Home builders and small sign, furniture and boat shops want to cut parts from whole sheets, but a factory-built sheet router costs too much and fills the shop. They need a CNC router that they assemble themselves with hand tools, complete with its table and a support for the dust hose. It stands indoors at 10 to 35 °C, in fine wood dust, with one long side facing a timber-lined wall. One person loads sheets from floor level and sets the machine up.

Owners fit their own trim router: 65 mm barrel, 710 W. Their extractor takes 100 mm hose. The hose must follow the tool everywhere without lying on the sheet.

The maker has a general workshop for metal, wood and plastics, including machining, sheet cutting and additive work, and the usual outside moulders, casters, extruders and component dealers. Pieces will be revised often, and owners order spares singly.

| Need | Target or limit |
|---|---|
| Sheet, cut right through | 1220 x 2440 mm, up to 18 mm thick, 400 N |
| Cutter lifted clear of an 18 mm sheet | at least 40 mm |
| Speed | 50 mm/s across the sheet, 15 mm/s vertically |
| Load at tool from cut and hose | 20 N (2 kg) |
| Position error over a sheet | 0.5 mm |
| Floor space | 2.5 m out from the wall, 3.5 m along it |
| Working surface above floor | 250 to 400 mm |
| Cutting machine without table | at most 18 kg |
| Whole installation | at most 230 kg |
| Supply | one 230 V, 10 A socket |
| Stopping | emergency stop to EN ISO 13850; no restart when power returns |
| Volume | 1,000 a year |
| Cost of parts | at most 1,800 dollars |
| Tooling, whole product | at most 10,000 dollars |

## Design

**What the sheet and the room demand**

The tool must travel 1220 by 2440 mm. At the tool I take 20 N in any direction. The worst place is a sheet corner, where one end of the machine carries most of the load.

**1. The sheet lies still and the machine rolls over it.** A moving table would need twice the sheet's length, 4.9 m, against 3.5 m allowed. So a beam spans the table and rolls along it (Y), a carriage runs along the beam (X), and the tool moves vertically (Z).

**2. The whole beam rises for Z.** The alternative is a vertical slide on the carriage. The beam would then have to stay at its top height to clear clamps, and the cutter tip would work about 125 mm below the lower tube. With a rising beam it is always 58 mm (67 - 9). The price is a motor and screw at each end.

**3. One rail guides; the other side only carries.** Two rails would have to stay parallel over 2.9 m of wooden table. I put an 18 mm stainless tube on the right, where each of two rollers has a pair of 608 bearings in a vee. On the left, two plain 608 wheels run on a flat strip. Weight alone holds the machine down, so it lifts off once the belts are released.

**4. Both sides are driven in Y.** With a drive on the right only, 20 N at the far edge of the sheet acts 1387 mm from the belt. Over the 298 mm between rollers, that is 20 x 1387 / 298 = 93 N sideways on each. A roller carries only about 32 N of weight, and would climb its tube.

**A light beam that stays straight**

**5. Two tubes, tied by boards.** The tubes are stainless, 25.4 x 1.5 mm, 104 mm apart. Loaded with 5.5 kg of carriage and tool load (54 N) at mid-span and bending separately, they would sag 54 x 1435³ / (48 x 193,000 x 16,150) = 1.1 mm. Fully tied, their second moment is about 625,000 mm⁴ and the sag 0.03 mm. Eight printed braces 203 mm apart and three 6 mm MDF struts make that tie. The real value lies between, and needs a test.

**6. The carriage hooks round both tubes** on eight 608 bearings. Two lower bolts cross a slit in the core; tightening them sets the preload. The router sits in a cradle in the same piece, under two straps.

**Forces, axis by axis**

All five motors are NEMA 17 steppers at 0.9 A, giving 0.25 N m. I trust them with 70% of stall force when moving.

| Axis | Drive | Stall / running force | Need |
|---|---|---|---|
| X | 16-tooth pulley on GT2 belt, 32 mm a turn | 49 / 34 N | 20 N, plus rolling and acceleration |
| Y | the same on each side | 49 / 34 N a side | about 18 N on the nearer side, plus rolling and acceleration |
| Z | T8 screw, lead 2, each end | 236 / 165 N a side | 78 N |

The Z need is half of a 6 kg beam plus 0.91 of the 5.5 kg carriage and load, or 8.0 kg. That is about half the running force; with lead 8 it would be nearly all of 80 N.

**7. Belts, not long screws, for X and Y.** An 8 mm screw 2.8 m long starts to whip at about 95 rpm; 50 mm/s on a lead of 8 needs 375. Fixed belts cost little, and each drive winds itself along its own.

**8. Z runs on bought guides.** Two MGN12 rails a side carry a 6.35 mm aluminium plate. MDF would not hold countersunk M3 screws and pressed dowels as well. The dowels locate the beam's end, and so the router's squareness to the table.

**A table within the weight limit**

**9. Ribs under a thin skin.** A solid 40 mm MDF top would weigh 1.62 x 2.9 x 0.04 x 750 = 141 kg. With spoilboard, deck, hose arm and machine that makes about 234 kg, before any legs. I use 12 mm ribs, slotted together, under a 15 mm skin. The top is at 300 mm and the spoilboard at 316. A deck of the same build fills the space toward the wall, and the supply cords lie on it.

**A hose that never lies on the work**

**10. A jointed arm on the wall.** A hose trailing from the machine would sweep the sheet. Four links, 323 mm from pivot to pivot, carry it at 1208 mm. At the farthest corner the hose must still span 775 mm across and 494 mm down, about 980 mm with its bends. Its 73 free turns open to 73 x 16 = 1168 mm.

**Wires, power and stopping**

**11. Control travels with the beam.** The board sits in a box on the back strut, so only the supply cords leave the machine, along a wooden boom. The carriage's cables lie in a slack bend in four hangers. The supply's 0 V and the hose's wire helix are earthed.

**12. A no-volt contactor feeds everything.** Either of two stop buttons, wired in series, cuts router and motors; only a start button restores them, and not while a stop is latched. One station low on the table's rear end would be out of reach from the front, so a station stands at each corner of the open side, on a beech post, 0.95 m above the floor. The posts are bolted to the table's end ribs, and leave the open side free for loading. The front station's cord runs through the eyes in the cross ribs.

The Z screws are single-start, lead 2. Their 5 degree lead angle lies below the friction angle, 11 degrees at a friction of 0.2, so the beam stays up without power. With lead 8 the angle would be 20 degrees: the beam would sink, and could bring a cutter still running down onto a hand. The motors' force at 15 mm/s, where they turn at 450 rpm, and the screws' hold under the router's vibration, have to be tested.

**How each family is made**

- **Plastic pieces, 32 kinds: printed,** 30 in PLA, the control box and its lid in PETG. Moulds for them would exceed 10,000 dollars, and revisions would scrap some. Printing asks for flat bases, and layers that run along clamps and hooks.
- **Table, side plates, struts, wall box: routed MDF, painted.** The ribs' slots get reliefs in their inside corners for the cutter; the spoilboard stays bare.
- **Arm plates and sides: 6 mm MDF, laser cut,** with tabs that locate them for gluing.
- **Z plates: laser-cut aluminium,** then countersunk and reamed in a jig.
- **Tubes, boom and stop posts: stock, sawn to length;** the posts are then drilled.
- **Bought:** motors, belts, pulleys, idlers, bearings, guides, screws, switches, supply, contactor, hose and pipe.

**Order of assembly**

1. Slot and glue the table; fit spoilboard, rail and belt holders. Add the deck.
2. Slide the braces onto the tubes; screw on front, bottom and back struts.
3. Slide the carriage on from the left, then bolt on both side assemblies.
4. Fit the X belt, set the machine on its rail, thread the Y belts, bolt on the stop posts, and wire it.
5. Hang the wall box and arm, link by link, and draw the hose through.

For service, the brush ring pulls off its magnets to bare the collet, and the stepper drivers unplug.

**Check against the brief**

- Sheet size: met along the sheet, 2473 mm of travel for 2440. Across the sheet, 1220 for 1220, nothing is spare: the cutter's middle just reaches both long edges, so the sheet must lie in line with the spoilboard. With building and homing errors that isn't shown; X needs more travel.
- 18 mm cut: met; the cutter stands 21 mm below the core, which then passes 3 mm above the sheet.
- Lift: met, 50 mm against 40 (tip at 84, sheet top at 34).
- Speeds: to be tested. Z has 165 N against 78 N, less what its motors lose at 450 rpm.
- 20 N load: to be tested. Running forces cover it (34 N against 20 N in X, 165 N against 78 N in Z), but friction in the guides and acceleration are not counted.
- 0.5 mm error: to be tested. The motors run without position feedback, so a lost step goes unseen. Sideways, 20 N bends the tubes alone by 0.4 mm; the struts lessen that, belts and table add to it, and the sum must be worked out.
- 400 N sheet: to be tested.
- Floor space: met, 2.17 x 3.23 m of 2.5 x 3.5.
- Surface height: met, 316 mm within 250 to 400.
- Machine mass: met by estimate, 13 kg of 18.
- Whole mass: met by estimate, 192 kg of 230.
- Supply: met, 710 + 100 = 810 W of 2300.
- Router and hose: met; cradle 65 mm, hose 100 mm.
- Hose reach: met, 1168 mm against about 980. Whether it closes up again as the tool returns, and keeps off the sheet, is still to be worked out.
- Stopping: no restart, met by the circuit. Compliance is to be tested: there is a stop button at hand height at either end of the open side, and the screws hold the beam by a lead angle of 5 degrees against 11 of friction. The circuit's performance level, at least c, must be calculated.
- 35 °C: to be tested. The control box has no fan, and its air runs an estimated 22 K above the room. At 35 + 22 = 57 °C PLA would soften, so box and lid are PETG, which softens at about 80 °C. The router's cradle and the motors' mounts are PLA; I must work out their heat and creep, and change the plastic if they near 57 °C.
- Dust: to be tested; belts and lead screws run open, and the control box's vents need a filter, with which its 22 K must be estimated again.
- Volume: not shown until the printing hours for a set are worked out.
- Assembly with hand tools: to be tested.
- One person: to be tested; raising one edge of a 400 N sheet takes about 200 N.
- Single spares: printed pieces are made one by one; replacing a glued board needs a method.
- Parts cost: not shown; the parts must be priced against 1,800 dollars. Printing, MDF, stock tube and catalogue drives serve it. Moulding the core and braces might cost less apiece at 1,000 a year; I print them for free revisions, but the choice stays open until then.
- Tooling: no moulds; the reaming jig must be priced before 10,000 dollars is shown to hold.

design.py (build123d, millimetres) builds the pieces and their assembly, and ends with product, the parts list, where each made piece names the folder of its shop programs. Its other words: bodies: what moves as one, the first standing still; joins: how the copies of a body hold; joints: a tree, each at 0 in the pose drawn; lifts_off: kept on by its weight, or free to be pulled out; stops: copies that meet at the end of a range; couples: gears, screws, belts and cables; cables: drawn only; order: each copy with the way it comes from, and how far; show: about six seconds of the product at work; stands: false if it is held, hung or bolted down; mounted: what a wall, door or bench holds; bends: pressed aside as the other moves; carries: the load of its use; yearly: how many are made in a year; spec: the ratings, loads, sizes and flows of such a product; drives: what moves each axis; tools: tool points with their payload. Part 1 of 4:

FILE: design.py
"""CNC router for full sheets, on its table, with the hose arm on the wall."""

import math
from collections import defaultdict

from build123d import *


RIGHT, LEFT = Vector(1, 0, 0), Vector(-1, 0, 0)
BACK, FRONT = Vector(0, 1, 0), Vector(0, -1, 0)
UP, DOWN = Vector(0, 0, 1), Vector(0, 0, -1)
ADD, CUT = Mode.ADD, Mode.SUBTRACT
BOTH = (1, -1)

# ---------------------------------------------------------------- standard parts
M3_HOLE, M5_HOLE, M8_HOLE = 3.4, 5.5, 8.4
M5_HEAD_D, M5_HEAD_H, M5_NUT_FLATS, M5_NUT_HEIGHT, M8_NUT_FLATS = 9.5, 3.7, 8, 6.2, 13
POCKET_PLAY, NUT_PINCH, LEAD_IN, PIN_FLOAT = 0.3, 0.08, 0.8, 1.2
DOWEL_D, DOWEL_L, DOWEL_SEAT = 5, 16, 4.98  # ISO 2338, and the reamed hole that it is pressed into
WOOD_HOLE, WOOD_PILOT, WOOD_HEAD = 4.5, 2.8, 8
BEARING_D, BEARING_BORE, BEARING_W = 22, 8, 7  # 608-2RS
AXLE_GRIP, HEAD_ROOM = 30, 20
MOTOR_SIDE, MOTOR_LENGTH, MOTOR_HOLES = 42.3, 48, 31  # NEMA 17
MOTOR_PILOT, SHAFT_D, SHAFT_LENGTH, SHAFT_FLAT = 22, 5, 20, 2
MOTOR_PLATE, MOTOR_THREAD = 6, 4.5  # an M3x10 stops 0.5 short of the thread's end
BELT_W, BELT_T, BELT_TOOTH, BELT_PITCH, PULLEY_TEETH, PULLEY_D = 10, 1.4, 0.75, 2, 16, 9.7  # GT2; BELT_T is over the teeth
FOLD_T = 2 * BELT_T - BELT_TOOTH  # a belt folded on itself, tooth in tooth
LOCK_W, LOCK_OFFSET = FOLD_T + 0.05, (FOLD_T - BELT_T) / 2  # the slot that keeps the fold in mesh, and how far its middle lies to the belt's toothed side
IDLER_D, IDLER_FLANGE, IDLER_W = 12, 18, 14
BELT_OVER_MOTOR, BELT_FROM_SHAFT = 13.6, 34.5
IDLER_FROM_SHAFT = BELT_FROM_SHAFT - (BELT_T + IDLER_D) / 2
JAW_GAP = 2 * (BELT_OVER_MOTOR - MOTOR_PLATE)
PEG_D, TAIL = 6, 19  # from the peg to the slot's mouth: seven teeth lock
GUIDE_LENGTH, GUIDE_W, GUIDE_H, GUIDE_PITCH = 150, 12, 8, 25  # MGN12H
GUIDE_BORE, GUIDE_BORE_DEPTH, GUIDE_HOLE = 6, 4.5, 3.5
SLIDER_LENGTH, SLIDER_W, SLIDER_H, SLIDER_HOLES, SLIDER_THREAD = 45.4, 27, 13, 20, 3.5
SLIDER_SINK = 1.3  # an M3x8 sunk so far in the XZ plate stops 0.55 short of the thread's end
LEAD_D, LEAD, LEAD_LENGTH, LEAD_NUT_HOLES = 8, 2, 120, 16  # T8, single start, which holds the beam without power
LEAD_NUT_D, LEAD_NUT_L, LEAD_FLANGE_D, LEAD_FLANGE_T, LEAD_FLANGE_HOLE = 10.2, 11.5, 22, 3.5, 3.5  # T8 flange nut, with four plain holes
SWITCH_L, SWITCH_H, SWITCH_T, SWITCH_HOLES, SWITCH_LEVER = 20, 10, 6.4, 9.5, 4
BARREL_D = 65  # trim router
MAGNET_D, MAGNET_H = 6, 3
TAB_W = 6.3  # spade terminal
TIE_LOOP, TIE_W, TIE_T = (19, 13), 3.6, 1.2  # cable tie, as drawn up
WASHER_D, WASHER_BORE, WASHER_T = 15, 5.3, 1  # ISO 7093 M5
BUSH_D, BUSH_BORE, SLEEVE_D, SLEEVE_L = 12, 8, 7.95, 7  # plain bush, and the spacer that it turns on

# ---------------------------------------------------------------- table
TABLE_W, TABLE_L, TABLE_TOP = 1620, 2900, 300
SKIN, RIB_T, RIB_PLAY = 15, 12, 0.3
RIB_TOP = TABLE_TOP - SKIN
CROSS_RIBS = [(k - 2.5) * (TABLE_L - RIB_T) / 5 for k in range(6)]
LONG_RIBS = (-405, 0, 405)
SIDE_RAIL_X = (TABLE_W - RIB_T) / 2
KEEL_HALF, KEEL_STEP, RIB_END_Z = 470, 20, 92
LONG_JOINT_Z, SIDE_JOINT_Z, SIDE_RAIL_Z = 137, 212, 140
RELIEF = 20
RIB_EYE, EYE_D, EYE_BAR = (732, 158), 40, 16
HOOK_L, HOOK_WIRE, HOOK_ENDS = 80, 8, (38, 27)  # the snap hook at the near rope's ends reaches the floor, plumb under its rib
ROPE_D, ROPE_X, ROPE_DROP = 7, (TABLE_W - HOOK_WIRE) / 2, HOOK_L - HOOK_WIRE / 2
SPLICE_L, SPLICE_H = 240, 120
SEAM_Y = 385  # the top is three boards, spliced midway between two rail blocks, as sheets are 1220 wide
TENONS = [TABLE_L / 4 + s * y for y in (505, 265) for s in BOTH]  # on the long ribs, to each side of a seam
TENON_L, TENON_H, TENON_RELIEF, MORTISE_W, MORTISE_DEPTH = 40, 6, 9, RIB_T + 0.2, 7
STRIP_W, STRIP_T, STRIP_SEAM_Y = 95, 16, 685
SPOIL_W, SPOIL_L, SPOIL_T, SPOIL_AT = 1220, 2440, 16, (16, -15)
SLOT_X, SLOT_W = 403, 10
UNDERCUT, UNDERCUT_H = 5, 6
SPOIL_ROWS = [(k - 2.5) * 460 for k in range(6)]
WIDE_HOLES, NARROW_HOLES = (75, 328), (441, 580)
SPOIL_BORE, FOOT = 14, 8
RAIL_D, RAIL_WALL = 18, 1.5
RAIL_LENGTH, RAIL_X, RAIL_Z = 2874, 714, 18
RAIL_BLOCKS = [(k - 6.5) * 192.5 for k in range(14)]
RAIL_BLOCK_W, RAIL_EAR, RAIL_END_WALL, RAIL_END_PLAY, RAIL_SHOULDER = 16, 30, 3, 1, 16
RAIL_END_Y = (RAIL_LENGTH - RAIL_BLOCK_W) / 2 + RAIL_END_PLAY + RAIL_END_WALL
CLIP_ARM, CLIP_SLOT, CLIP_LIP, CLIP_ROOT = 2, 1.6, 2.7, 2.4
BASE_W, POST, DRAW_GAP = 27, 8, 5
BELT_RISE = 22  # of each Y belt over what its holders stand on: the table on the right, the wheel strip on the left
FRONT_BASE_Y, FRONT_BASE_L, REAR_BASE_Y, REAR_BASE_L = -1412, 75, 1440, 60
NOSE_T, HOME_SCREW_X, HOME_SCREW_OUT = 10, 6, 2.6
BASE_SCREWS = (20, 42)
BUFFER_REACH, BUFFER_H, BUFFER_SCREW = 59, 19, (-42, 8)  # on the left rear base
BLOCK_W, BLOCK_H, BLOCK_NUT, BLOCK_PEG = 23, 18, 6, 30
BLOCK_L = BLOCK_PEG + TAIL

# ---------------------------------------------------------------- gantry: y from the X tubes, z from the table top
GANTRY_Y, LIFT = -23, 8  # what rides on Z stands LIFT above the heights given for it
Y_HOME, Z_RANGE = -1132, (-5 - LIFT, 75 - LIFT)
BEAM_L, TUBE_D, TUBE_WALL, TUBE_Z = 1435, 25.4, 1.5, (67, 171)
BEAM_Z = sum(TUBE_Z) / 2
BRACE_T, CLAMP_R, CLAMP_OVER, CLAMP_PLAY = 14, 16, 25, 0.2
BRACES = [(k - 3.5) * (BEAM_L - BRACE_T) / 7 for k in range(8)]
STRUT_W, STRUT_T, STRUT_HOLES, STRUT_GRIP = 74, 6, 27, 22
BACK_SLOPE = 30
BEAM_REAR = 102
CABLE_WAY, CABLE_WAY_D = (50, 115), 22
END_SCREWS, END_DOWELS = ((29, 118), (58, 123), (76, 92)), ((8, 130), (55, 92))
XZ_T, PLATE_T = 6.35, 12

# Side assemblies: x outward from the side plate's inner face
SIDE_X = BEAM_L / 2 + XZ_T + SLIDER_H
PLATE_FRONT, PLATE_REAR, PLATE_BOTTOM, PLATE_TOP = -198, 62, 19, 207
PLATE_OUTLINE = [(PLATE_FRONT, PLATE_BOTTOM), (PLATE_REAR, PLATE_BOTTOM), (PLATE_REAR, 85), (25, PLATE_TOP), (-64, PLATE_TOP), (-167, 108), (PLATE_FRONT, 56)]
XZ_OUTLINE = [(-118, 46), (14, 46), (26, 76), (100, 80), (100, 108), (30, 154), (-22, 154), (-103, 104), (-103, 55), (-118, 55)]
GUIDES = ((-86, 105, 66), (8, 125, 100))  # y, height of the rail's middle, height of its block
LEAD_X, LEAD_Y, Z_MOTOR_Z = 33.4, -44, 68
STUB_W, STUB_Z, STUB_SCREWS, STUB_PILOT = 25, (105, 120), 6.3, 2.4
STUB_POCKET = 3  # the lead nut's flange is sunk so far, and its screws' heads clear the coupler
STUB_SLOT_W, STUB_SLOT_Z = 29, (96, 197)
Y_MOTOR_X, Y_MOTOR_Y, Y_DRIVE_DEPTH = 22, -135, 18  # the drive reaches so far below its belt
Y_WINDOW_W, Y_WINDOW_Z = 47, (26, 104)
Y_IDLERS = (12.3, -12.3)
Y_BELT_X, Y_BELT_Z = SIDE_X + Y_MOTOR_X + BELT_FROM_SHAFT, {1: BELT_RISE, -1: STRIP_T + BELT_RISE}
Y_DRIVE_SCREWS = [(Y_MOTOR_Y + s * 30, 74) for s in BOTH]
Z_DRIVE_SCREWS = [(s * y, z) for y, z in ((23, 83), (29.5, 32)) for s in BOTH]
Z_STOP_SCREWS, Z_STOP_T = ((-136, 117), (-113, 117)), 12.6
FLANGE_T, DRIVE_EAR, CHEEK = 8, 6, (21.7, 25)
FLANGE_SCREWS = ((-183, 58), (-178, 34))
FLANGE_OUTLINE = [(PLATE_FRONT, PLATE_BOTTOM), (-171, PLATE_BOTTOM), (-171, 70), (-178, 78), (-185, 78), (PLATE_FRONT, 56)]
ROLLER_NOSE, ROLLER_TOE, ROLLER_HEEL, ROLLER_AXLES = -250, -243, -190, (-228, -206)
ROLLER_TOP, ROLLER_LIP, ROLLER_SOLE, ROLLER_TUNNEL, ROLLER_NUT_SINK = (45, 56), 8, 12, 27, 3  # its top rises from the nose to the plate
WHEEL_X, WHEEL_Y, WHEEL_CHEEK, WHEEL_NOSE = -8, -229, 16, -239
PLATE_TIE_AT = (34, 96)

# Carriage: x from the tool's axis
CARRIAGE_X, X_RANGE = -138, (-456, 764)
TOOL_Y, BARREL_Z, HEAD_Z, COLLET_Z = -80, (50, 144), (177, 222), (30, 42)  # the collet nut ends level with the core, so a cutter cuts as deep as it stands out
ARMATURE_Z, SPINDLE_FLATS = (74, 154), 13
CUTTER_D, CUTTER_L, FLUTE_L, TIP_Z = 6.35, 51, 19, 9  # set short, 21 out; held by 20 it stands 31 out, and one 63 long cuts 38 deep
CORE_HALF, CORE_FACE, CORE_INSIDE, CORE_WRAP, CORE_HOOK = 75, -50, -18, 37, 42
CORE_TOP, CORE_BREAK = TUBE_Z[1] + CORE_WRAP, 1.2
CORE_CROWN, CORE_BROW, CORE_BEVEL, CORE_TAIL = 17, (-40, 198), 13, 20  # half its flat top; where its front falls away; the facets at its ends
WING_SHOULDER, WING_KNEE, WING_TIP = -71, (-69, 86), (-54, 34)
FRONT_AXLES, REAR_AXLES = 60, 38
PRELOAD_SLIT, SLIT_END, CORE_TIE_X = (22, 23.2), 13, -16
CRADLE_HALF, CRADLE_FACE, CRADLE_Z = 47, -66, (63.5, BARREL_Z[1] - 1)
STRAP_Z, STRAP_H, STRAP_T, STRAP_SCREWS, STRAP_SEAT = (72, 134), 16, 6, 40, -84
X_BELT_Y, X_BELT_Z, X_MOTOR_X = -25, 109, 68.5
X_MOTOR_Y, X_MOTOR_Z = X_BELT_Y - BELT_FROM_SHAFT, X_BELT_Z - BELT_OVER_MOTOR
X_IDLERS = (21.5, 2)
X_DRIVE_SCREWS, X_DRIVE_TOP, X_DRIVE_REAR, X_DRIVE_PLAY = ((55.5, 135), (68, 135)), 122, -22, 0.1
X_LOCK_Y, X_SWITCH_IN = X_BELT_Y + LOCK_OFFSET, 8
ANCHOR_X, ANCHOR_LUG, ANCHOR_WINDOW = 702.5, (9, 16), (10, 17)
ANCHOR_PEG = ANCHOR_X + TAIL
DUCT_AT, DUCT_D, DUCT_WALL, DUCT_TOP = (-50, -158), 72, 2.5, 232
SHOE_Z, SHOE_R, SHOE_DUCT_R, SHOE_REACH, BRUSH_Z = 36, 44, 41.5, 0.7, (18, 40)
SHOE_SEAM, SHOE_TOP, SHOE_RIM = BARREL_Z[0], CRADLE_Z[0] - 0.5, 1.5
RING_MAGNETS, RING_PEGS, RING_PEG_D, RING_PEG_H = ((44, 35), (44, -35), (-38, 0)), ((26, 35), (26, -35)), 5, 4  # x from the tool toward the duct
COLLAR_D, STAY_T, STAY_SCREWS, MAGNET_CIRCLE, SPIGOT_L = 90, 12, ((-20, -12), (4, -12)), 81, 24
HOSE_BORE, HOSE_D, HOSE_GRIP, CONE_SHOULDER, CONE_TOP = 100, 106, 0.4, 378, 406
HOSE_PITCH, HOSE_CLOSED, HOSE_FREE_TURNS = 16, 7, 73  # its helix drawn out and closed up, and the turns between the last link and the cone

# Control box and cord boom, on the back strut: y down its slope
BOX_AT, BOX_L, BOX_W, BOX_H, BOX_WALL, BOX_FLOOR = (597, 31), 150, 96, 34, 2.4, 3
BOX_SCREWS, LID_SCREWS = ((-40, -23), (40, -23)), (69, 42)
BOARD_L, BOARD_W, BOARD_T, BOARD_Z, BOARD_HOLES = 126, 80, 1.6, 10, (58, 35)
MOTOR_PLUGS = {"Y left": (-44, 33), "Z left": (-22, 33), "X": (0, 33), "Z right": (22, 33), "Y right": (44, 33)}
INPUT_PLUGS = {"Y left": (-20, -34), "Z left": (-8, -34), "X": (4, -34), "probe": (16, -34), "Z right": (28, -34), "Y right": (40, -34)}
POWER_PLUG, RELAY_PLUG, USB_Y, GROMMET_D = (-56, -18), (-33, -34), -13, 9.5
WAY_Y, WAY_Z, TONGUE = 12, 18, 10  # where the cables leave the box
BOOM_D, BOOM_X, BOOM_Y, BOOM_Z = 12, (-1070, -498), 66, 166
BOOM_CLIPS, BOOM_TIES, HANGERS, HANGER_REACH = BRACES[:2], (-800, -925, -1050), BRACES[2:6], 60

# Mains, on the rear rib: x, length, width, height
STARTER, RELAY, SUPPLY, MAINS_Z, EAR = (-600, 130, 80, 70), (-400, 80, 60, 45), (-150, 190, 52, 37), 200, 7
PLUG_AT = (-860, 1560)
MAINS = {"Contactor box": STARTER, "Router relay": RELAY, "Supply": SUPPLY}

# Stop stations, on a post at each corner of the open side: height of the middle above the floor, length, width, depth
STATION, STOP_X, START_X = (950, 110, 70, 55), -22, 30
STATION_SCREWS = [STATION[0] + s * (STATION[1] / 2 + EAR) for s in BOTH]
STOP_POST_X, STOP_POST_W, STOP_POST_T, STOP_POST_Z, STOP_POST_FOOT = 772, 28, 40, (95, 1030), 10  # between the gantry's slack cables and the way for the driver to the Y belt's screw
STOP_POST_SCREWS = [(0, z) for z in (115, 262)]

# ---------------------------------------------------------------- hose arm
WALL_X, ARM_PIVOT, ARM_Z = -1343, (-870, 80), 1208
LINK_PITCH, LINK_W, LINK_T, LINK_END = 323, 140, 6, 36
LINK_ANGLES, LINK_PLAY, PIVOT_HOLE = (-72, -11, -17, 18), WASHER_T + 0.1, 5.2
LINK_ROOM = [174 - 2 * k * (LINK_T + LINK_PLAY) for k in range(4)]
ARM_SWING, LINK_FOLD = (-29, 115), 83  # until a link meets the shelves, or the link before it
LINK_SIDE, LINK_WAIST, LINK_TAB, LINK_NOSE = (78, 264), 31, 70, 270
SADDLE_X, SADDLE_TOP = 218, -22
SHELF_T, SHELF_Y, SHELF_FRONT, GROOVE = 12, (-17, 1190), -1025, 4
SHELF_ROOM = LINK_ROOM[0] - 2 * (SHELF_T + LINK_PLAY)  # the first link straddles the shelves
FASCIA_Y, PANEL_Y, HOSE_WINDOW = 480, 490, (124, 120)
WALL_BAR, BAR_Z = (-54, 36), (795, 1390)
WALL_PLATE, PLATE_Z, PLATE_HEEL = (545, 1230), (790, 1383), (1120, 1040)  # its lower edge slopes down to the far gusset
GUSSET_Y, FAR_GUSSET_Y, GUSSET_REACH, GUSSET_Z, GUSSET_KNEE, GUSSET_SLOPE = -5, 1170, 275, 885, 1112, 50
WALL_SCREW_INSET = 45
PIPE_X, PIPE_Y, PIPE_WALL, PIPE_BEND, PIPE_BEND_R, PIPE_LEG = -1225, (580, 1375), 2, 45, 100, 272
COUPLING_D, COUPLING_L, COUPLING_GRIP = 128, 130, 60
PIPE_RIBS, PIPE_RIB_X = (680, 1090), -1300
DECK_X, DECK_RIB_X, DECK_RIB_Z, DECK_FOOT = (WALL_X, -865), -918, (184, 45), 76  # the deck lies between table and wall
CLEAT_L, CLEAT_H, CLEAT_SCREWS = 564, 70, ((-200, 0), (200, 0))


# ================================================================ features
def seat(at, out=UP, across=None):
    """A frame on a face: z points out of the work, x along a nut's corners."""
    return Plane(origin=at, x_dir=across, z_dir=out)


def within(frame, inner):
    return Plane(frame.location * inner.location)


def shifted(frame, x=0, y=0, z=0, turn=0):
    return Plane(frame.location * Pos(x, y, z) * Rot(0, 0, turn))


def block(x, y, z, mode=ADD, on=Plane.XY):
    with Locations(on.location * Pos(min(x), min(y), min(z))):
        Box(max(x) - min(x), max(y) - min(y), max(z) - min(z), align=Align.MIN, mode=mode)


def rods(frames, d, z, mode=ADD):
    with Locations(*[f.offset(sum(z) / 2) for f in frames]):
        Cylinder(d / 2, max(z) - min(z), mode=mode)


def holes(frames, d, z):
    rods(frames, d, z, CUT)


def upright(points, z=0):
    return [seat((x, y, z), UP, RIGHT) for x, y in points]


def prism(on, points, span, mode=ADD, radius=0):
    with BuildSketch(on.offset(min(span))) as outline:
        Polygon(*points, align=None)
        if radius:
            fillet(outline.vertices(), radius)
    extrude(outline.sketch, max(span) - min(span), dir=on.z_dir, mode=mode)


def turned(points, mode=ADD):
    """Revolves (radius, z) points about z."""
    with BuildSketch(Plane.XZ) as section:
        Polygon(*points, align=None)
    revolve(section.sketch, Axis.Z, mode=mode)


def hexagons(frames, flats, z, mode=ADD):
    for frame in frames:
        with BuildSketch(frame.offset(min(z))) as outline:
            RegularPolygon(flats / 2, 6, major_radius=False)
        extrude(outline.sketch, max(z) - min(z), dir=frame.z_dir, mode=mode)


def countersunk(frames, head=WOOD_HEAD, shank=WOOD_HOLE, depth=20, bore=0, above=30):
    """Clearance holes with 90 degree seats; bore opens the way to a seat that lies deep."""
    holes(frames, shank, (0, -depth))
    cone = (head - shank) / 2
    with Locations(*[f.offset(-cone / 2) for f in frames]):
        Cone(shank / 2, head / 2, cone, mode=CUT)
    if bore:
        holes(frames, bore, (0, above))


def nut_pockets(frames, grip, depth):
    hexagons(frames, M5_NUT_FLATS + POCKET_PLAY, (-grip, -grip - depth), CUT)


def nut_slots(frames, grip, span=(-4.9, 20)):
    """Slots that an M5 lock nut slides into along x."""
    half = (M5_NUT_FLATS + POCKET_PLAY) / 2
    for frame in frames:
        block(span, (-half, half), (-grip, -grip - M5_NUT_HEIGHT - POCKET_PLAY), CUT, frame)


def axle_seats(frames, pocket=70):
    """Room for a 608 bearing on an M8 bolt; bosses meet the inner ring only."""
    near, far = -(AXLE_GRIP - BEARING_W) / 2, -(AXLE_GRIP + BEARING_W) / 2
    room = BEARING_D + 2
    holes(frames, room, (near + 0.5, far - 0.5))
    for frame in frames:
        block((0, -14), (-room / 2, room / 2), (near + 0.5, far - 0.5), CUT, frame)
    rods(frames, 11.6, (near + POCKET_PLAY / 2, near + 0.5))
    rods(frames, 11.6, (far - POCKET_PLAY / 2, far - 0.5))
    holes(frames, M8_HOLE, (0, -AXLE_GRIP))
    holes(frames, HEAD_ROOM, (0, 30))
    hexagons(frames, M8_NUT_FLATS + POCKET_PLAY, (-AXLE_GRIP, -AXLE_GRIP - pocket), CUT)


def vee_axle(centre, tube_d, over, beside):
    """The bolt of a bearing that runs on a tube, 45 degrees from over toward beside."""
    radial, out = (over + beside).normalized(), (over - beside).normalized()
    return seat(Vector(centre) + radial * (tube_d + BEARING_D) / 2 + out * AXLE_GRIP / 2, out, radial)


def motor_screws(face):
    return [shifted(face, sx * MOTOR_HOLES / 2, sy * MOTOR_HOLES / 2, MOTOR_PLATE) for sx in BOTH for sy in BOTH]


def motor_seat(face):
    holes([face], MOTOR_PILOT + 0.6, (0, MOTOR_PLATE))
    holes(motor_screws(face), M3_HOLE, (0, -MOTOR_PLATE))


def idler_axes(face, offsets):
    return [shifted(face, IDLER_FROM_SHAFT, y, BELT_OVER_MOTOR) for y in offsets]


def idler_bosses(face, offsets):
    for s in BOTH:
        rods(idler_axes(face, offsets), 8, (s * (IDLER_W / 2 + 0.2), s * JAW_GAP / 2))
    holes(idler_axes(face, offsets), 5.2, (-25, 25))


def switch_screws(switch, side):
    return [within(switch, seat((s * SWITCH_HOLES / 2, side * SWITCH_T / 2, 2.5 - SWITCH_H), BACK * side)) for s in BOTH]


def switch_pilots(switch, side):
    holes(switch_screws(switch, side), 2, (-SWITCH_T, -13.5))


def pinching_slots(frames, grip, mouth):
    """Nut slots along x, whose blind ends centre the nuts under their screws, and whose sides pinch them in."""
    half, corner = (M5_NUT_FLATS - NUT_PINCH) / 2, M5_NUT_FLATS / math.sqrt(3) + 0.1
    side = [(-corner / 2, half), (corner / 2, half), (mouth, half + POCKET_PLAY)]
    for frame in frames:
        prism(frame, [(-corner, 0), *side, *[(x, -y) for x, y in reversed(side)]], (-grip, -grip - M5_NUT_HEIGHT - POCKET_PLAY), CUT)


def lead_ins(frames, d, size=LEAD_IN):
    """Chamfers the mouths of holes."""
    with Locations(*[f.offset(-size / 2) for f in frames]):
        Cone(d / 2, d / 2 + size, size, mode=CUT)


def pin_slot(frame, d, depth, lead_in=0):
    """For the second of two pins: long along x, toward the first, so that their distance may stray."""
    with BuildSketch(frame) as slot:
        SlotOverall(d + PIN_FLOAT, d)
    extrude(slot.sketch, depth, mode=CUT)
    if lead_in:
        with BuildSketch(frame) as mouth:
            SlotOverall(d + PIN_FLOAT + 2 * lead_in, d + 2 * lead_in)
        extrude(mouth.sketch, math.copysign(lead_in, depth), taper=45, mode=CUT)


def facet(corners, within_piece):
    """Takes off all that lies beyond the plane through three corners."""
    a, b, c = (Vector(p) for p in corners)
    out = (b - a).cross(c - a)
    split(bisect_by=Plane(a, z_dir=out * math.copysign(1, out.dot(a - Vector(within_piece)))), keep=Keep.BOTTOM)


def feather_edges(part):
    """Where two faces meet at under 50 degrees, and leave a wedge thinner than a bead."""
    beside = defaultdict(list)
    for face in part.faces():
        for edge in face.edges():
            beside[edge].append(face)
    return ShapeList(e for e, faces in beside.items() if len(faces) == 2 and faces[0].normal_at(e @ 0.5).get_angle(faces[1].normal_at(e @ 0.5)) > 130)


def belt_grip(peg, window=True):
    """A way round a peg, a window to turn the belt's end back, and a slot that holds the tail's teeth in those of the run.
    The tail's tip is set against the run at the slot, and pulling the run draws both in."""
    room = PEG_D / 2 + BELT_T + 0.3
    with BuildSketch(peg) as way:
        Circle(room)
        if window:
            with Locations((BLOCK_W / 2, 0)):
                Rectangle(BLOCK_W, 2 * room)
        Rectangle(LOCK_W, TAIL, align=(Align.CENTER, Align.MIN))
        Circle(PEG_D / 2, mode=CUT)
    extrude(way.sketch, BELT_W / 2 + 0.3, both=True, mode=CUT)


def tie_way(tie):
    """A tunnel for a cable tie, round a bridge that the cables lie on."""
    with BuildSketch(tie) as way:
        RectangleRounded(*[side + 4.4 for side in TIE_LOOP], 4.2)
        RectangleRounded(*[side - 0.4 for side in TIE_LOOP], 2, mode=CUT)
    extrude(way.sketch, 2.5, both=True, mode=CUT)


def flipped(frame):
    return Plane(frame.origin, frame.x_dir, -frame.z_dir)


# ================================================================ frames that pieces and fasteners share
MIDDLE_Y = (PLATE_FRONT + PLATE_REAR) / 2
Y_STOP = RAIL_END_Y - RAIL_BLOCK_W / 2 - (GANTRY_Y + 2 * MIDDLE_Y - ROLLER_TOE)  # the rear roller meets the rail's end, 33 past the sheet


def at_end(end, frame):
    """A frame of the front roller or wheel (end 1), mirrored to the rear (end -1)."""
    way = lambda v: Vector(v.X, end * v.Y, v.Z)
    return Plane(way(frame.origin - BACK * MIDDLE_Y) + BACK * MIDDLE_Y, way(frame.x_dir), way(frame.z_dir))


def from_inside(points, x=0):
    return [seat((x, y, z), LEFT, UP) for y, z in points]


Y_FACE = {hand: seat((Y_MOTOR_X, Y_MOTOR_Y, z + BELT_OVER_MOTOR), DOWN, RIGHT) for hand, z in Y_BELT_Z.items()}
Z_FACE = seat((LEAD_X, 0, Z_MOTOR_Z), UP, RIGHT)
X_FACE = seat((X_MOTOR_X, X_MOTOR_Y, X_MOTOR_Z), UP, BACK)
Y_IDLER_SCREWS = {hand: [flipped(f.offset(-BELT_OVER_MOTOR)) for f in idler_axes(face, Y_IDLERS)] for hand, face in Y_FACE.items()}
X_IDLER_SCREWS = [f.offset(X_DRIVE_TOP - X_BELT_Z) for f in idler_axes(X_FACE, X_IDLERS)]
IDLER_GRIP = 23.6
Y_SWITCH_DROP = (JAW_GAP - SWITCH_T) / 2  # below the belt's middle
Y_SWITCH = {hand: seat((43, Y_MOTOR_Y - 39, z - Y_SWITCH_DROP), FRONT, RIGHT) for hand, z in Y_BELT_Z.items()}
Z_SWITCH = seat((-Z_STOP_T - SWITCH_T / 2, -114, 133), DOWN, BACK)
X_SWITCH = seat((X_SWITCH_IN - CORE_HALF, -33.2, X_BELT_Z), LEFT, UP)
Z_STOP_SEATS = from_inside(Z_STOP_SCREWS, 4 - Z_STOP_T)
FLANGE_SEATS = from_inside(FLANGE_SCREWS, -FLANGE_T)
STUB_SEATS = from_inside([(s * STUB_SCREWS, sum(STUB_Z) / 2) for s in BOTH], -SLIDER_H - XZ_T)
STUB_GRIP = 21
LEAD_NUT = seat((LEAD_X, 0, STUB_Z[0] + STUB_POCKET), UP, RIGHT)
LEAD_FLANGE_SEATS = [seat(RIGHT.rotate(Axis.Z, a) * LEAD_NUT_HOLES / 2 + DOWN * LEAD_FLANGE_T, DOWN, RIGHT) for a in range(45, 360, 90)]
LEAD_NUT_SEATS = [within(LEAD_NUT, f) for f in LEAD_FLANGE_SEATS]
ROLLER_SEATS = [vee_axle((RAIL_X - SIDE_X, y, RAIL_Z), RAIL_D, UP, way) for y, way in zip(ROLLER_AXLES, (RIGHT, LEFT))]
WHEEL_SEAT = seat((WHEEL_X - AXLE_GRIP / 2, WHEEL_Y, STRIP_T + BEARING_D / 2), LEFT, UP)
PLATE_TIE = seat((TIE_LOOP[0] / 2 - 0.1, *PLATE_TIE_AT), FRONT, RIGHT)
GUIDE_HOLES = [(k - 2.5) * GUIDE_PITCH for k in range(6)]
SLIDER_SCREWS = [(y + sy * SLIDER_HOLES / 2, z + sz * SLIDER_HOLES / 2) for y, _, z in GUIDES for sy in BOTH for sz in BOTH]

FRONT_STRUT = seat((0, -13, BEAM_Z), FRONT, RIGHT)
BOTTOM_STRUT = seat((0, 62, 78), DOWN, RIGHT)
BACK_STRUT = seat((0, 60, 139.5), UP.rotate(Axis.X, -BACK_SLOPE), RIGHT)
STRUTS = (FRONT_STRUT, BOTTOM_STRUT, BACK_STRUT)
BOX = shifted(BACK_STRUT, *BOX_AT)
GROMMET = seat(((BOX_WALL - BOX_L) / 2, POWER_PLUG[1], BOARD_Z + 6), LEFT, UP)
BOX_TIES = {end: seat((end * (BOX_L + TONGUE) / 2, WAY_Y, WAY_Z + 0.3), RIGHT, BACK) for end in BOTH}
FITTING_FOOT = 5  # what shares a strut's screw is so thick under the head of an M5x35
END_GRIP = XZ_T + BRACE_T - 3


def strut_seats(strut, xs):
    return [shifted(strut, x, s * STRUT_HOLES) for x in xs for s in BOTH]


def corners(x, y):
    return [(sx * x, sy * y) for sx in BOTH for sy in BOTH]


CORE_AXLES = [vee_axle((s * x, 0, z), TUBE_D, over, beside) for z, over in zip(TUBE_Z, (DOWN, UP)) for x, beside in ((REAR_AXLES, BACK), (FRONT_AXLES, FRONT)) for s in BOTH]
STRAP_SEATS = [seat((s * STRAP_SCREWS, STRAP_SEAT, z), FRONT, LEFT * s) for z in STRAP_Z for s in BOTH]
STRAP_GRIP = 22
X_DRIVE_SEATS = [seat((x, CORE_FACE - DRIVE_EAR, z), FRONT, UP) for x, z in X_DRIVE_SCREWS]
X_DRIVE_GRIP = 22
TOOL = seat((0, TOOL_Y, 0), UP, RIGHT)
DUCT = seat((*DUCT_AT, 0), UP, RIGHT)
SHOE_SLIT = shifted(TOOL, turn=-25)
SHOE_SEAT, SHOE_GRIP = within(SHOE_SLIT, seat((49, -7, 56), FRONT, RIGHT)), 12
MAGNET_SEATS = [shifted(shifted(Plane.XY, z=DUCT_TOP, turn=a), MAGNET_CIRCLE / 2) for a in range(45, 360, 90)]
MAGNETS = [within(DUCT, f) for f in MAGNET_SEATS]
SEAM = seat((0, TOOL_Y, SHOE_SEAM), UP, Vector(DUCT_AT) - Vector(0, TOOL_Y))
SEAM_MAGNETS, SEAM_PEGS = ([shifted(SEAM, *p) for p in points] for points in (RING_MAGNETS, RING_PEGS))
PROBE, PROBE_T, PROBE_H = seat((16, 8, CORE_TOP - 14), UP, RIGHT), 0.5, 24
PROBE_MAGNET = STRAP_SEATS[0].offset(M5_HEAD_H)
CORE_TIE = seat((CORE_TIE_X, CORE_HOOK - 11.3, CORE_TOP - 11.3), RIGHT, BACK + DOWN)


def spoil_screws(xs):
    return [(x, y) for x in xs for y in SPOIL_ROWS]


def base_frames(hand):
    """The front and the rear belt base of one side, y toward the middle of the table. The belt's teeth face outward."""
    z = TABLE_TOP + Y_BELT_Z[hand] - BELT_RISE
    return [seat((hand * (Y_BELT_X + LOCK_OFFSET), y, z), UP, way) for y, way in ((FRONT_BASE_Y, RIGHT), (REAR_BASE_Y, LEFT))]


def home_screw(hand):
    """In a front base's nose, on the Y switch's side of the belt."""
    return seat((-hand * HOME_SCREW_X, FRONT_BASE_L + HOME_SCREW_OUT, BELT_RISE - Y_SWITCH_DROP), BACK)


def base_screws(hand):
    front, rear = base_frames(hand)
    spots = [(f, (0, y)) for f in (front, rear) for y in BASE_SCREWS] + ([(rear, BUFFER_SCREW)] if hand < 0 else [])
    return [tuple(f.from_local_coords(p))[:2] for f, p in spots]


SPOIL_SCREWS = [(SPOIL_AT[0] + s * x, SPOIL_AT[1] + y) for s in BOTH for x, y in spoil_screws(WIDE_HOLES + NARROW_HOLES)]
RAIL_SCREWS = [(RAIL_X - RAIL_EAR, y) for y in RAIL_BLOCKS] + [(RAIL_X + x, y) for x, y in corners(RAIL_EAR, RAIL_END_Y)]
MAINS_SCREWS = [(x + s * (length / 2 + EAR), MAINS_Z) for x, length, _, _ in MAINS.values() for s in BOTH]


# ================================================================ table
def halving_slot(x, end, opens):
    """In a sketch: a slot for a crossing rib, with dog-bone reliefs at its end; opens is 1 upward, -1 downward."""
    with Locations((x, end + opens * (TABLE_TOP + RELIEF) / 2)):
        Rectangle(RIB_T + RIB_PLAY, TABLE_TOP, mode=CUT)
    with Locations((x, end + opens * RELIEF / 2)):
        SlotOverall(RIB_T + RIB_PLAY + RELIEF, RELIEF, mode=CUT)


def make_cross_rib(pilots=()):
    half = [(KEEL_HALF, 0), (KEEL_HALF, KEEL_STEP), (TABLE_W / 2, RIB_END_Z), (TABLE_W / 2, RIB_TOP)]
    with BuildSketch() as eye:
        Circle(EYE_D / 2)
        Rectangle(EYE_D, EYE_BAR, mode=CUT)
        fillet(eye.vertices(), 4.2)  # the cutter's radius
    with BuildPart() as rib:
        with BuildSketch() as outline:
            Polygon(*half, *[(-x, z) for x, z in reversed(half)], align=None)
            fillet(outline.vertices().filter_by_position(Axis.Y, KEEL_STEP, KEEL_STEP), 5)
            for x in LONG_RIBS:
                halving_slot(x, LONG_JOINT_Z, -1)
            for s in BOTH:
                halving_slot(s * SIDE_RAIL_X, SIDE_JOINT_Z, 1)
            with Locations([(s * RIB_EYE[0], RIB_EYE[1]) for s in BOTH]):
                add(eye.sketch, mode=CUT)
        extrude(amount=RIB_T / 2, both=True)
        holes(upright([(STOP_POST_X + x, z) for x, z in STOP_POST_SCREWS]), M5_HOLE, (-RIB_T, RIB_T))  # for a stop post, on the end ribs
        if pilots:
            holes(upright(pilots), WOOD_PILOT, (-RIB_T, RIB_T))
    return rib.part


def make_rear_rib():
    """The cross rib that carries the contactor box, the router's relay and the supply."""
    return make_cross_rib(MAINS_SCREWS)


def make_deck_rib():
    """Stands on its foot, and reaches to the wall, where cleats carry the deck."""
    heel, toe = DECK_RIB_X - DECK_FOOT / 2, DECK_RIB_X + DECK_FOOT / 2
    high, low = DECK_RIB_Z
    with BuildPart() as rib:
        with BuildSketch() as outline:
            Polygon((DECK_X[0], high), (heel, low), (heel, 0), (toe, 0), (toe, low), (DECK_X[1], low), (DECK_X[1], RIB_TOP), (DECK_X[0], RIB_TOP), align=None)
            fillet([v for v in outline.vertices() if v.Y == low and v.X < DECK_X[1]], 5)
            halving_slot(DECK_RIB_X, LONG_JOINT_Z, -1)
        extrude(amount=RIB_T / 2, both=True)
    return rib.part


def make_long_rib():
    """One half of a rib that runs the table's length. Its tenons line up the top's boards, and with them the rail."""
    with BuildPart() as rib:
        with BuildSketch():
            with Locations((0, KEEL_STEP)):
                Rectangle(TABLE_L / 2, RIB_TOP - KEEL_STEP, align=Align.MIN)
            for x in CROSS_RIBS[3:]:
                halving_slot(x, LONG_JOINT_Z, 1)
            with Locations([(x, RIB_TOP) for x in TENONS]):
                Rectangle(TENON_L, 2 * TENON_H)
                with GridLocations(TENON_L + TENON_RELIEF, 0, 2, 1):
                    Circle(TENON_RELIEF / 2, mode=CUT)
            with Locations([((a + b) / 2, (RIB_TOP + KEEL_STEP) / 2) for a, b in zip(CROSS_RIBS[3:], CROSS_RIBS[4:])]):
                RectangleRounded(420, 150, 50, mode=CUT)
        extrude(amount=RIB_T / 2, both=True)
    return rib.part


def make_side_rail():
    """One half of the table's long side."""
    with BuildPart() as rail:
        with BuildSketch():
            with Locations((0, SIDE_RAIL_Z)):
                Rectangle(TABLE_L / 2, RIB_TOP - SIDE_RAIL_Z, align=Align.MIN)
            for x in CROSS_RIBS[3:]:
                halving_slot(x, SIDE_JOINT_Z, -1)
        extrude(amount=RIB_T / 2, both=True)
    return rail.part


def make_splice():
    with BuildPart() as splice:
        with BuildSketch():
            RectangleRounded(SPLICE_L, SPLICE_H, 10)
        extrude(amount=RIB_T)
    return splice.part


def make_stop_post():
    """Bolted to an end rib, and carries a stop station at hand height; y up from the floor, z outward."""
    with BuildPart() as post:
        block((-STOP_POST_W / 2, STOP_POST_W / 2), STOP_POST_Z, (0, STOP_POST_T))
        holes(upright(STOP_POST_SCREWS, STOP_POST_FOOT), M5_HOLE, (0, -STOP_POST_FOOT))
        holes(upright(STOP_POST_SCREWS, STOP_POST_FOOT), SPOIL_BORE, (0, STOP_POST_T))
        holes(upright([(0, z) for z in STATION_SCREWS], STOP_POST_T), WOOD_PILOT, (0, -12))
    return post.part


def grooves_in(lines, top, width, depth):
    """Round-ended grooves, from end to end of what stands in them."""
    for a, b in lines:
        with BuildSketch(Plane.XY.offset(top)) as groove:
            SlotCenterPoint((Vector(a) + Vector(b)) / 2, b, width)
        extrude(groove.sketch, -depth, mode=CUT)


def mortises(ribs, span):
    """For the tenons of these long ribs, in a board that is drawn upside down."""
    return [((-x, y - TENON_L / 2), (-x, y + TENON_L / 2)) for x in ribs for y in sorted(s * t for t in TENONS for s in BOTH) if span[0] < y < span[1]]


FRONT_SPAN, MIDDLE_SPAN, REAR_SPAN, DECK_SPAN = (-TABLE_L / 2, -SEAM_Y), (-SEAM_Y, SEAM_Y), (SEAM_Y, TABLE_L / 2), (0, TABLE_L / 2)


def make_panel(x, y, thickness, pilots=(), lines=()):
    """A board of the table's top, with the pilot holes and mortises that fall on it."""
    with BuildPart() as panel:
        block(x, y, (0, thickness))
        if pilots:
            holes(upright([p for p in pilots if min(y) < p[1] < max(y)]), WOOD_PILOT, (0, thickness))
        grooves_in(lines, thickness, MORTISE_W, MORTISE_DEPTH)
    return panel.part


def make_deck_top():
    """Drawn upside down."""
    return make_panel([-x for x in DECK_X], DECK_SPAN, SKIN, lines=mortises([DECK_RIB_X], DECK_SPAN))


def make_top(span):
    """Drawn upside down, as it is routed: mortises and pilot holes are cut in one set-up."""
    return make_panel((-TABLE_W / 2, TABLE_W / 2), span, SKIN, [(-x, y) for x, y in SPOIL_SCREWS + RAIL_SCREWS + base_screws(1)], mortises(LONG_RIBS, span))


def make_front_top():
    return make_top(FRONT_SPAN)


def make_middle_top():
    return make_top(MIDDLE_SPAN)


def make_rear_top():
    return make_top(REAR_SPAN)


def make_strip(y):
    return make_panel((-TABLE_W / 2, STRIP_W - TABLE_W / 2), y, STRIP_T, base_screws(-1))


def make_front_strip():
    return make_strip((-TABLE_L / 2, STRIP_SEAM_Y))


def make_rear_strip():
    return make_strip((STRIP_SEAM_Y, TABLE_L / 2))


def make_spoilboard(x, columns, undercut):
    """A strip of the spoilboard; two undercut edges make a T-slot."""
    with BuildPart() as board:
        block(x, (-SPOIL_L / 2, SPOIL_L / 2), (0, SPOIL_T))
        for edge in undercut:
            block((edge - UNDERCUT, edge + UNDERCUT), (-SPOIL_L / 2, SPOIL_L / 2), (0, UNDERCUT_H), CUT)
        countersunk(upright(spoil_screws(columns), FOOT), bore=SPOIL_BORE)
    return board.part


WIDE_EDGES, NARROW_EDGES = (SLOT_W / 2, SLOT_X - SLOT_W / 2), (SLOT_X + SLOT_W / 2, SPOIL_W / 2)


def make_wide_spoilboard():
    return make_spoilboard(WIDE_EDGES, WIDE_HOLES, WIDE_EDGES)


def make_narrow_spoilboard():
    return make_spoilboard(NARROW_EDGES, NARROW_HOLES, NARROW_EDGES[:1])


def make_tube(d, wall, length):
    with BuildPart() as tube:
        Cylinder(d / 2, length)
        Cylinder(d / 2 - wall, length, mode=CUT)
    return tube.part


def make_y_rail():
    return make_tube(RAIL_D, RAIL_WALL, RAIL_LENGTH)


def make_rail_block(ears=(-1,), end_wall=0):
    """A saddle whose lips reach just past the tube's middle, and stay under the rollers; the outer lip is on a spring arm.
    An end has no lips, and shoulders that stop the roller."""
    half, wall, lip = RAIL_BLOCK_W / 2, RAIL_D / 2 + CLIP_ARM, RAIL_Z + (0 if end_wall else CLIP_LIP)
    with BuildPart() as clip:
        prism(Plane.XZ, [(-wall, 0), (wall, 0), (wall, lip - 1), (wall - 1, lip), (1 - wall, lip), (-wall, lip - 1)], (-half, half))
        for s in ears:
            tip = RAIL_EAR + 9
            prism(Plane.XY, [(0, -half), (s * (tip - 4), -half), (s * tip, 4 - half), (s * tip, half - 4), (s * (tip - 4), half), (0, half)], (0, FOOT))
            foot, (shoulder, high) = (RAIL_EAR - 5, (RAIL_SHOULDER, RAIL_Z)) if end_wall else (RAIL_EAR - 7, (wall, FOOT + 2.5))
            prism(Plane.XZ, [(0, FOOT), (s * foot, FOOT), (s * shoulder, high), (0, high)], (-half, half))
        if end_wall:
            rods([seat((0, 0, RAIL_Z), BACK)], RAIL_D + 2, (half - end_wall, half))
        else:
            inside, saddle = RAIL_D / 2, RAIL_Z - RAIL_D / 2 * math.cos(math.radians(45))
            prism(Plane.XZ, [(inside, RAIL_Z), (0, RAIL_Z), (0, saddle), (inside - CLIP_SLOT, saddle), (inside - CLIP_SLOT, CLIP_ROOT), (inside, CLIP_ROOT)], (-half, half), CUT, radius=0.6)
        holes([seat((0, 0, RAIL_Z), BACK)], RAIL_D, (-half, half - end_wall))
        countersunk(upright([(s * RAIL_EAR, 0) for s in ears], FOOT))
    return clip.part


def make_rail_end():
    return make_rail_block(BOTH, RAIL_END_WALL)


def make_belt_base(length, hand=0, buffer=0):
    """A low tray, whose post takes the belt block's draw screw. A front base has a hand, and a nose with the screw that the Y switch meets, which is turned to square the gantry.
    A buffer, so deep, stops the wheel bracket as the roller meets the rail's end."""
    half, floor, top = BASE_W / 2, BELT_RISE - BLOCK_H / 2, BELT_RISE + 12
    with BuildPart() as base:
        prism(Plane.YZ, [(0, 0), (length, 0), (length, floor + 3), (POST, floor + 3), (POST, top), (3, top), (0, top - 3)], (-half, half))
        for s in BOTH:
            prism(Plane.XZ, [(s * half, top - 7), (s * half, top), (s * (half - 7), top)], (0, -POST), CUT)
        if buffer:
            block((-half, -BUFFER_REACH), (0, buffer), (0, BUFFER_H))
            countersunk(upright([BUFFER_SCREW], FOOT), bore=WOOD_HEAD + 0.6)
        block((-BLOCK_W / 2 - 0.3, BLOCK_W / 2 + 0.3), (POST, length), (floor, BELT_RISE), CUT)
        if hand:
            prism(Plane.XZ, [(-half, 0), (half, 0), (half, BELT_RISE - 3), (half - 3, BELT_RISE), (3 - half, BELT_RISE), (-half, BELT_RISE - 3)], (NOSE_T - length, -length))
            block((-1.6, 1.6), (length - NOSE_T, length), (floor + 2, BELT_RISE), CUT)
            holes([home_screw(hand)], 2.3, (0, -HOME_SCREW_OUT - NOSE_T))
        holes([seat((0, 0, BELT_RISE), FRONT)], M5_HOLE, (0, -POST))
        countersunk(upright([(0, y) for y in BASE_SCREWS], FOOT), bore=WOOD_HEAD + 0.6)
    return base.part


def make_front_base_right():
    return make_belt_base(FRONT_BASE_L, 1)


def make_front_base_left():
    return make_belt_base(FRONT_BASE_L, -1)


def make_rear_base_right():
    return make_belt_base(REAR_BASE_L)


def make_rear_base_left():
    return make_belt_base(REAR_BASE_L, buffer=REAR_BASE_Y - (GANTRY_Y + Y_STOP + 2 * MIDDLE_Y - WHEEL_NOSE))


BLOCK_SEAT = seat((0, 0, 0), FRONT, UP)


def make_belt_block():
    with BuildPart() as piece:
        block((-BLOCK_W / 2, BLOCK_W / 2), (0, BLOCK_L), (-BLOCK_H / 2, BLOCK_H / 2))
        chamfer(piece.edges().filter_by(Axis.Z), 2)
        holes([BLOCK_SEAT], M5_HOLE, (0, -23))
        nut_slots([BLOCK_SEAT], BLOCK_NUT)
        belt_grip(seat((0, BLOCK_PEG, 0), UP, RIGHT))
    return piece.part

# ================================================================ side assemblies
def make_side_plate():
    """x along the table, y up, z through the board."""
    screws = [*Y_DRIVE_SCREWS, *Z_STOP_SCREWS, *[(LEAD_Y + y, z) for y, z in Z_DRIVE_SCREWS], *FLANGE_SCREWS, *[(2 * MIDDLE_Y - y, z) for y, z in FLANGE_SCREWS]]
    with BuildPart() as plate:
        with BuildSketch() as outline:
            Polygon(*PLATE_OUTLINE, align=None)
            fillet(outline.vertices(), 4)
            with Locations((Y_MOTOR_Y, sum(Y_WINDOW_Z) / 2)):
                RectangleRounded(Y_WINDOW_W, Y_WINDOW_Z[1] - Y_WINDOW_Z[0], 3.5, mode=CUT)
            with Locations((LEAD_Y, sum(STUB_SLOT_Z) / 2)):
                RectangleRounded(STUB_SLOT_W, STUB_SLOT_Z[1] - STUB_SLOT_Z[0], 3.5, mode=CUT)
            with Locations((X_BELT_Y - 4, X_BELT_Z + LIFT)):
                SlotOverall(20, 11, mode=CUT)  # way for the driver to the X belt's screw
        extrude(amount=PLATE_T)
        holes(upright(screws), M5_HOLE, (0, PLATE_T))
        holes(upright([(y, z + h) for y, z, _ in GUIDES for h in GUIDE_HOLES]), 2.1, (0, PLATE_T))
        holes(upright([(y, z + LIFT) for y, z in END_SCREWS[:1]]), 11, (0, PLATE_T))  # way for the driver to the end brace
        holes(upright([(PLATE_TIE_AT[0], PLATE_TIE_AT[1] + s * (TIE_LOOP[1] + TIE_T) / 2) for s in BOTH]), M5_HOLE, (0, PLATE_T))
    return plate.part


XZ_COUNTERSINKS = ((SLIDER_SCREWS, 6.72 + 2 * SLIDER_SINK, M3_HOLE), ([(LEAD_Y + s * STUB_SCREWS, sum(STUB_Z) / 2) for s in BOTH], 11.2, M5_HOLE))  # ISO 10642


def make_xz_plate(anchored):
    """x along the table, y up, z toward the beam. One plate takes the X belt's draw screw; the other has a window for the anchor's lugs."""
    with BuildPart() as plate:
        prism(Plane.XY, XZ_OUTLINE, (0, XZ_T), radius=3)
        holes(upright(END_SCREWS), M5_HOLE, (0, XZ_T))
        holes(upright(END_DOWELS), DOWEL_SEAT, (0, XZ_T))
        if anchored:
            with BuildSketch(), Locations((X_LOCK_Y, X_BELT_Z)):
                RectangleRounded(*ANCHOR_WINDOW, 1.5)
            extrude(amount=XZ_T, mode=CUT)
        else:
            holes(upright([(X_LOCK_Y, X_BELT_Z)]), M5_HOLE, (0, XZ_T))
        for points, head, shank in XZ_COUNTERSINKS:
            countersunk(upright(points, XZ_T), head, shank)
    return plate.part


def make_left_xz_plate():
    return make_xz_plate(anchored=False)


def mirrored(part, about=Plane.YZ):
    with BuildPart() as other:
        add(part)
        mirror(about=about, mode=Mode.REPLACE)
    return other.part


def make_right_xz_plate():
    return mirrored(make_xz_plate(anchored=True))


def make_y_drive(hand):
    """The motor stands on the upper jaw, partly in the plate's window; pulley and idlers run between the jaws, at the height of that side's belt. Drawn with x outward."""
    y, belt, nose, face, home = Y_MOTOR_Y, Y_BELT_Z[hand], 60, Y_FACE[hand], Y_SWITCH[hand]
    bottom, jaws, top = belt - Y_DRIVE_DEPTH, (belt - JAW_GAP / 2, belt + JAW_GAP / 2), face.origin.Z
    with BuildPart() as drive:
        prism(Plane.XY, [(PLATE_T, y - CHEEK[1]), (nose - 6, y - CHEEK[1]), (nose, y - CHEEK[1] + 6), (nose, y + CHEEK[1] - 6), (nose - 6, y + CHEEK[1]), (PLATE_T, y + CHEEK[1])], (bottom, top))
        block((PLATE_T, nose), (y - 20, y + 20), jaws, CUT)
        block((39, nose), (y - CHEEK[1], y + CHEEK[1]), jaws, CUT)
        block((PLATE_T, 31), (y - 20, y + 20), (bottom, jaws[0]), CUT)
        block((1, PLATE_T), (y - 21, y + 21), (jaws[1], top))
        for s in BOTH:
            prism(Plane.YZ, [(y + s * CHEEK[0], 40), (y + s * CHEEK[1], 40), (y + s * 37, 62), (y + s * 37, 79), (y + s * 33, 83), (y + s * CHEEK[0], 83)], (PLATE_T, PLATE_T + DRIVE_EAR + 3))
            prism(Plane.XZ, [(PLATE_T, top), (40, top), (PLATE_T + DRIVE_EAR + 3, 83), (PLATE_T, 83)], (-y - s * CHEEK[0], -y - s * CHEEK[1]))
        block((31, 54), (home.origin.Y, y - 19), (bottom, jaws[0]))
        motor_seat(face)
        holes(motor_screws(face), 6.4, (0, 30))
        idler_bosses(face, Y_IDLERS)
        nut_pockets(Y_IDLER_SCREWS[hand], IDLER_GRIP, 10)
        holes(from_inside(Y_DRIVE_SCREWS), M5_HOLE, (0, -30))
        nut_pockets(from_inside(Y_DRIVE_SCREWS), PLATE_T + DRIVE_EAR, 3)
        switch_pilots(home, 1)
    return drive.part


def make_right_y_drive():
    return make_y_drive(1)


def make_left_y_drive():
    return mirrored(make_y_drive(-1))


def make_z_drive():
    """A cradle that the motor hangs in; y from the lead screw."""
    top, nose, ear = Z_MOTOR_Z + MOTOR_PLATE, LEAD_X + MOTOR_SIDE / 2, (PLATE_T, PLATE_T + DRIVE_EAR)
    with BuildPart() as drive:
        prism(Plane.XY, [(PLATE_T, -CHEEK[1]), (nose - 3, -CHEEK[1]), (nose, 3 - CHEEK[1]), (nose, CHEEK[1] - 3), (nose - 3, CHEEK[1]), (PLATE_T, CHEEK[1])], (Z_MOTOR_Z, top))
        for s in BOTH:
            prism(Plane.XZ, [(PLATE_T, 42), (24, 42), (nose - 4, 56), (nose - 4, Z_MOTOR_Z), (PLATE_T, Z_MOTOR_Z)], (s * CHEEK[0], s * CHEEK[1]))
            prism(Plane.YZ, [(s * CHEEK[0], 24), (s * 33, 24), (s * 36.5, 28), (s * 36.5, 38), (s * 30, 50), (s * 30, 87), (s * 27, 90), (s * 18.8, 90), (s * 18.8, Z_MOTOR_Z), (s * CHEEK[0], Z_MOTOR_Z)], ear)
        motor_seat(Z_FACE)
        holes(from_inside(Z_DRIVE_SCREWS), M5_HOLE, (0, -30))
    return drive.part


def make_z_stub():
    """Reaches from the XZ plate through the side plate's slot, and rests on the lead nut's flange. The nut's screws form their threads in its four pilots, from below."""
    half, nose = STUB_W / 2, LEAD_X + 13
    bore, pocket = LEAD_NUT_D + POCKET_PLAY, LEAD_FLANGE_D + 2 * POCKET_PLAY  # for a T8 flange nut, which the bore centres
    with BuildPart() as stub:
        prism(Plane.XY, [(-SLIDER_H, -half), (nose - 6, -half), (nose, 6 - half), (nose, half - 6), (nose - 6, half), (-SLIDER_H, half)], STUB_Z)
        holes([LEAD_NUT], bore, (0, 20))
        holes([LEAD_NUT], pocket, (0, -STUB_POCKET))
        lead_ins([flipped(LEAD_NUT)], bore, LEAD_IN / 2)
        holes(LEAD_NUT_SEATS, STUB_PILOT, (0, -20))
        holes(STUB_SEATS, M5_HOLE, (0, -31.5))
        nut_slots(STUB_SEATS, STUB_GRIP)
    return stub.part


def make_right_z_stop():
    with BuildPart() as stop:
        prism(Plane.YZ, [(-145, 109), (-102, 109), (-102, 148), (-123, 148), (-145, 127)], (0, -Z_STOP_T), radius=3)
        holes(Z_STOP_SEATS, M5_HOLE, (0, -Z_STOP_T))
        holes(Z_STOP_SEATS, 10.4, (0, 5))
        switch_pilots(Z_SWITCH, -1)
    return stop.part


def make_left_z_stop():
    return mirrored(make_right_z_stop())


def plate_flange():
    """Lays a roller or wheel bracket against the plate's inner face and its end."""
    block((0, 30), (PLATE_FRONT, 0), (0, PLATE_TOP), CUT)
    prism(Plane.YZ, FLANGE_OUTLINE, (0, -FLANGE_T))
    holes(FLANGE_SEATS, M5_HOLE, (0, -FLANGE_T))


def make_front_roller():
    """A flat wedge that reaches inward over the Y rail. Its two bearings stand in a vee, one behind the other, each in a leg that is undercut square to its bolt."""
    x, low, high = RAIL_X - SIDE_X, *ROLLER_TOP
    half, lip, step = PLATE_T - x, low - ROLLER_LIP, ROLLER_AXLES[1] - BEARING_D / 2 - 4
    nut = ROLLER_SEATS[0].offset(-AXLE_GRIP - ROLLER_NUT_SINK).origin
    knee, sole = nut.Z + PLATE_T - nut.X, nut.X - x - nut.Z + ROLLER_SOLE
    with BuildPart() as roller:
        prism(Plane.XZ, [(x + sole, ROLLER_SOLE), (x + half, knee), (x + half, high), (x - half + 12, high), (x - half, knee), (x - sole, ROLLER_SOLE)], (-ROLLER_NOSE, -ROLLER_HEEL))
        prism(Plane.YZ, [(ROLLER_NOSE, low), (PLATE_FRONT, high), (ROLLER_NOSE, high)], (x - half, x + half), CUT)
        prism(Plane.YZ, [(ROLLER_NOSE, lip), (ROLLER_TOE, lip - 7), (ROLLER_TOE, 0), (ROLLER_NOSE, 0)], (x, x + half), CUT)
        prism(Plane.YZ, [(ROLLER_NOSE, lip), (step, lip - 7), (step, 0), (ROLLER_NOSE, 0)], (x - half, x), CUT)
        prism(Plane.XY, [(x + half - 7, ROLLER_NOSE), (x + half, ROLLER_TOE), (x + half, ROLLER_NOSE)], (0, high), CUT)
        prism(Plane.XY, [(x - half + 11, ROLLER_NOSE), (x - half, ROLLER_NOSE + 11), (x - half, ROLLER_NOSE)], (0, high), CUT)
        prism(Plane.XY, [(x - half, PLATE_FRONT + 1), (x - half + 22, ROLLER_HEEL), (x - half, ROLLER_HEEL)], (0, high), CUT)
        plate_flange()
        holes([seat((x, 0, RAIL_Z), FRONT)], ROLLER_TUNNEL, (0, -ROLLER_NOSE))
        block((x - ROLLER_TUNNEL / 2, x + ROLLER_TUNNEL / 2), (ROLLER_NOSE, 0), (0, RAIL_Z), CUT)
        axle_seats(ROLLER_SEATS, 20)
    return roller.part


def make_rear_roller():
    return mirrored(make_front_roller(), Plane.XZ.offset(-MIDDLE_Y))
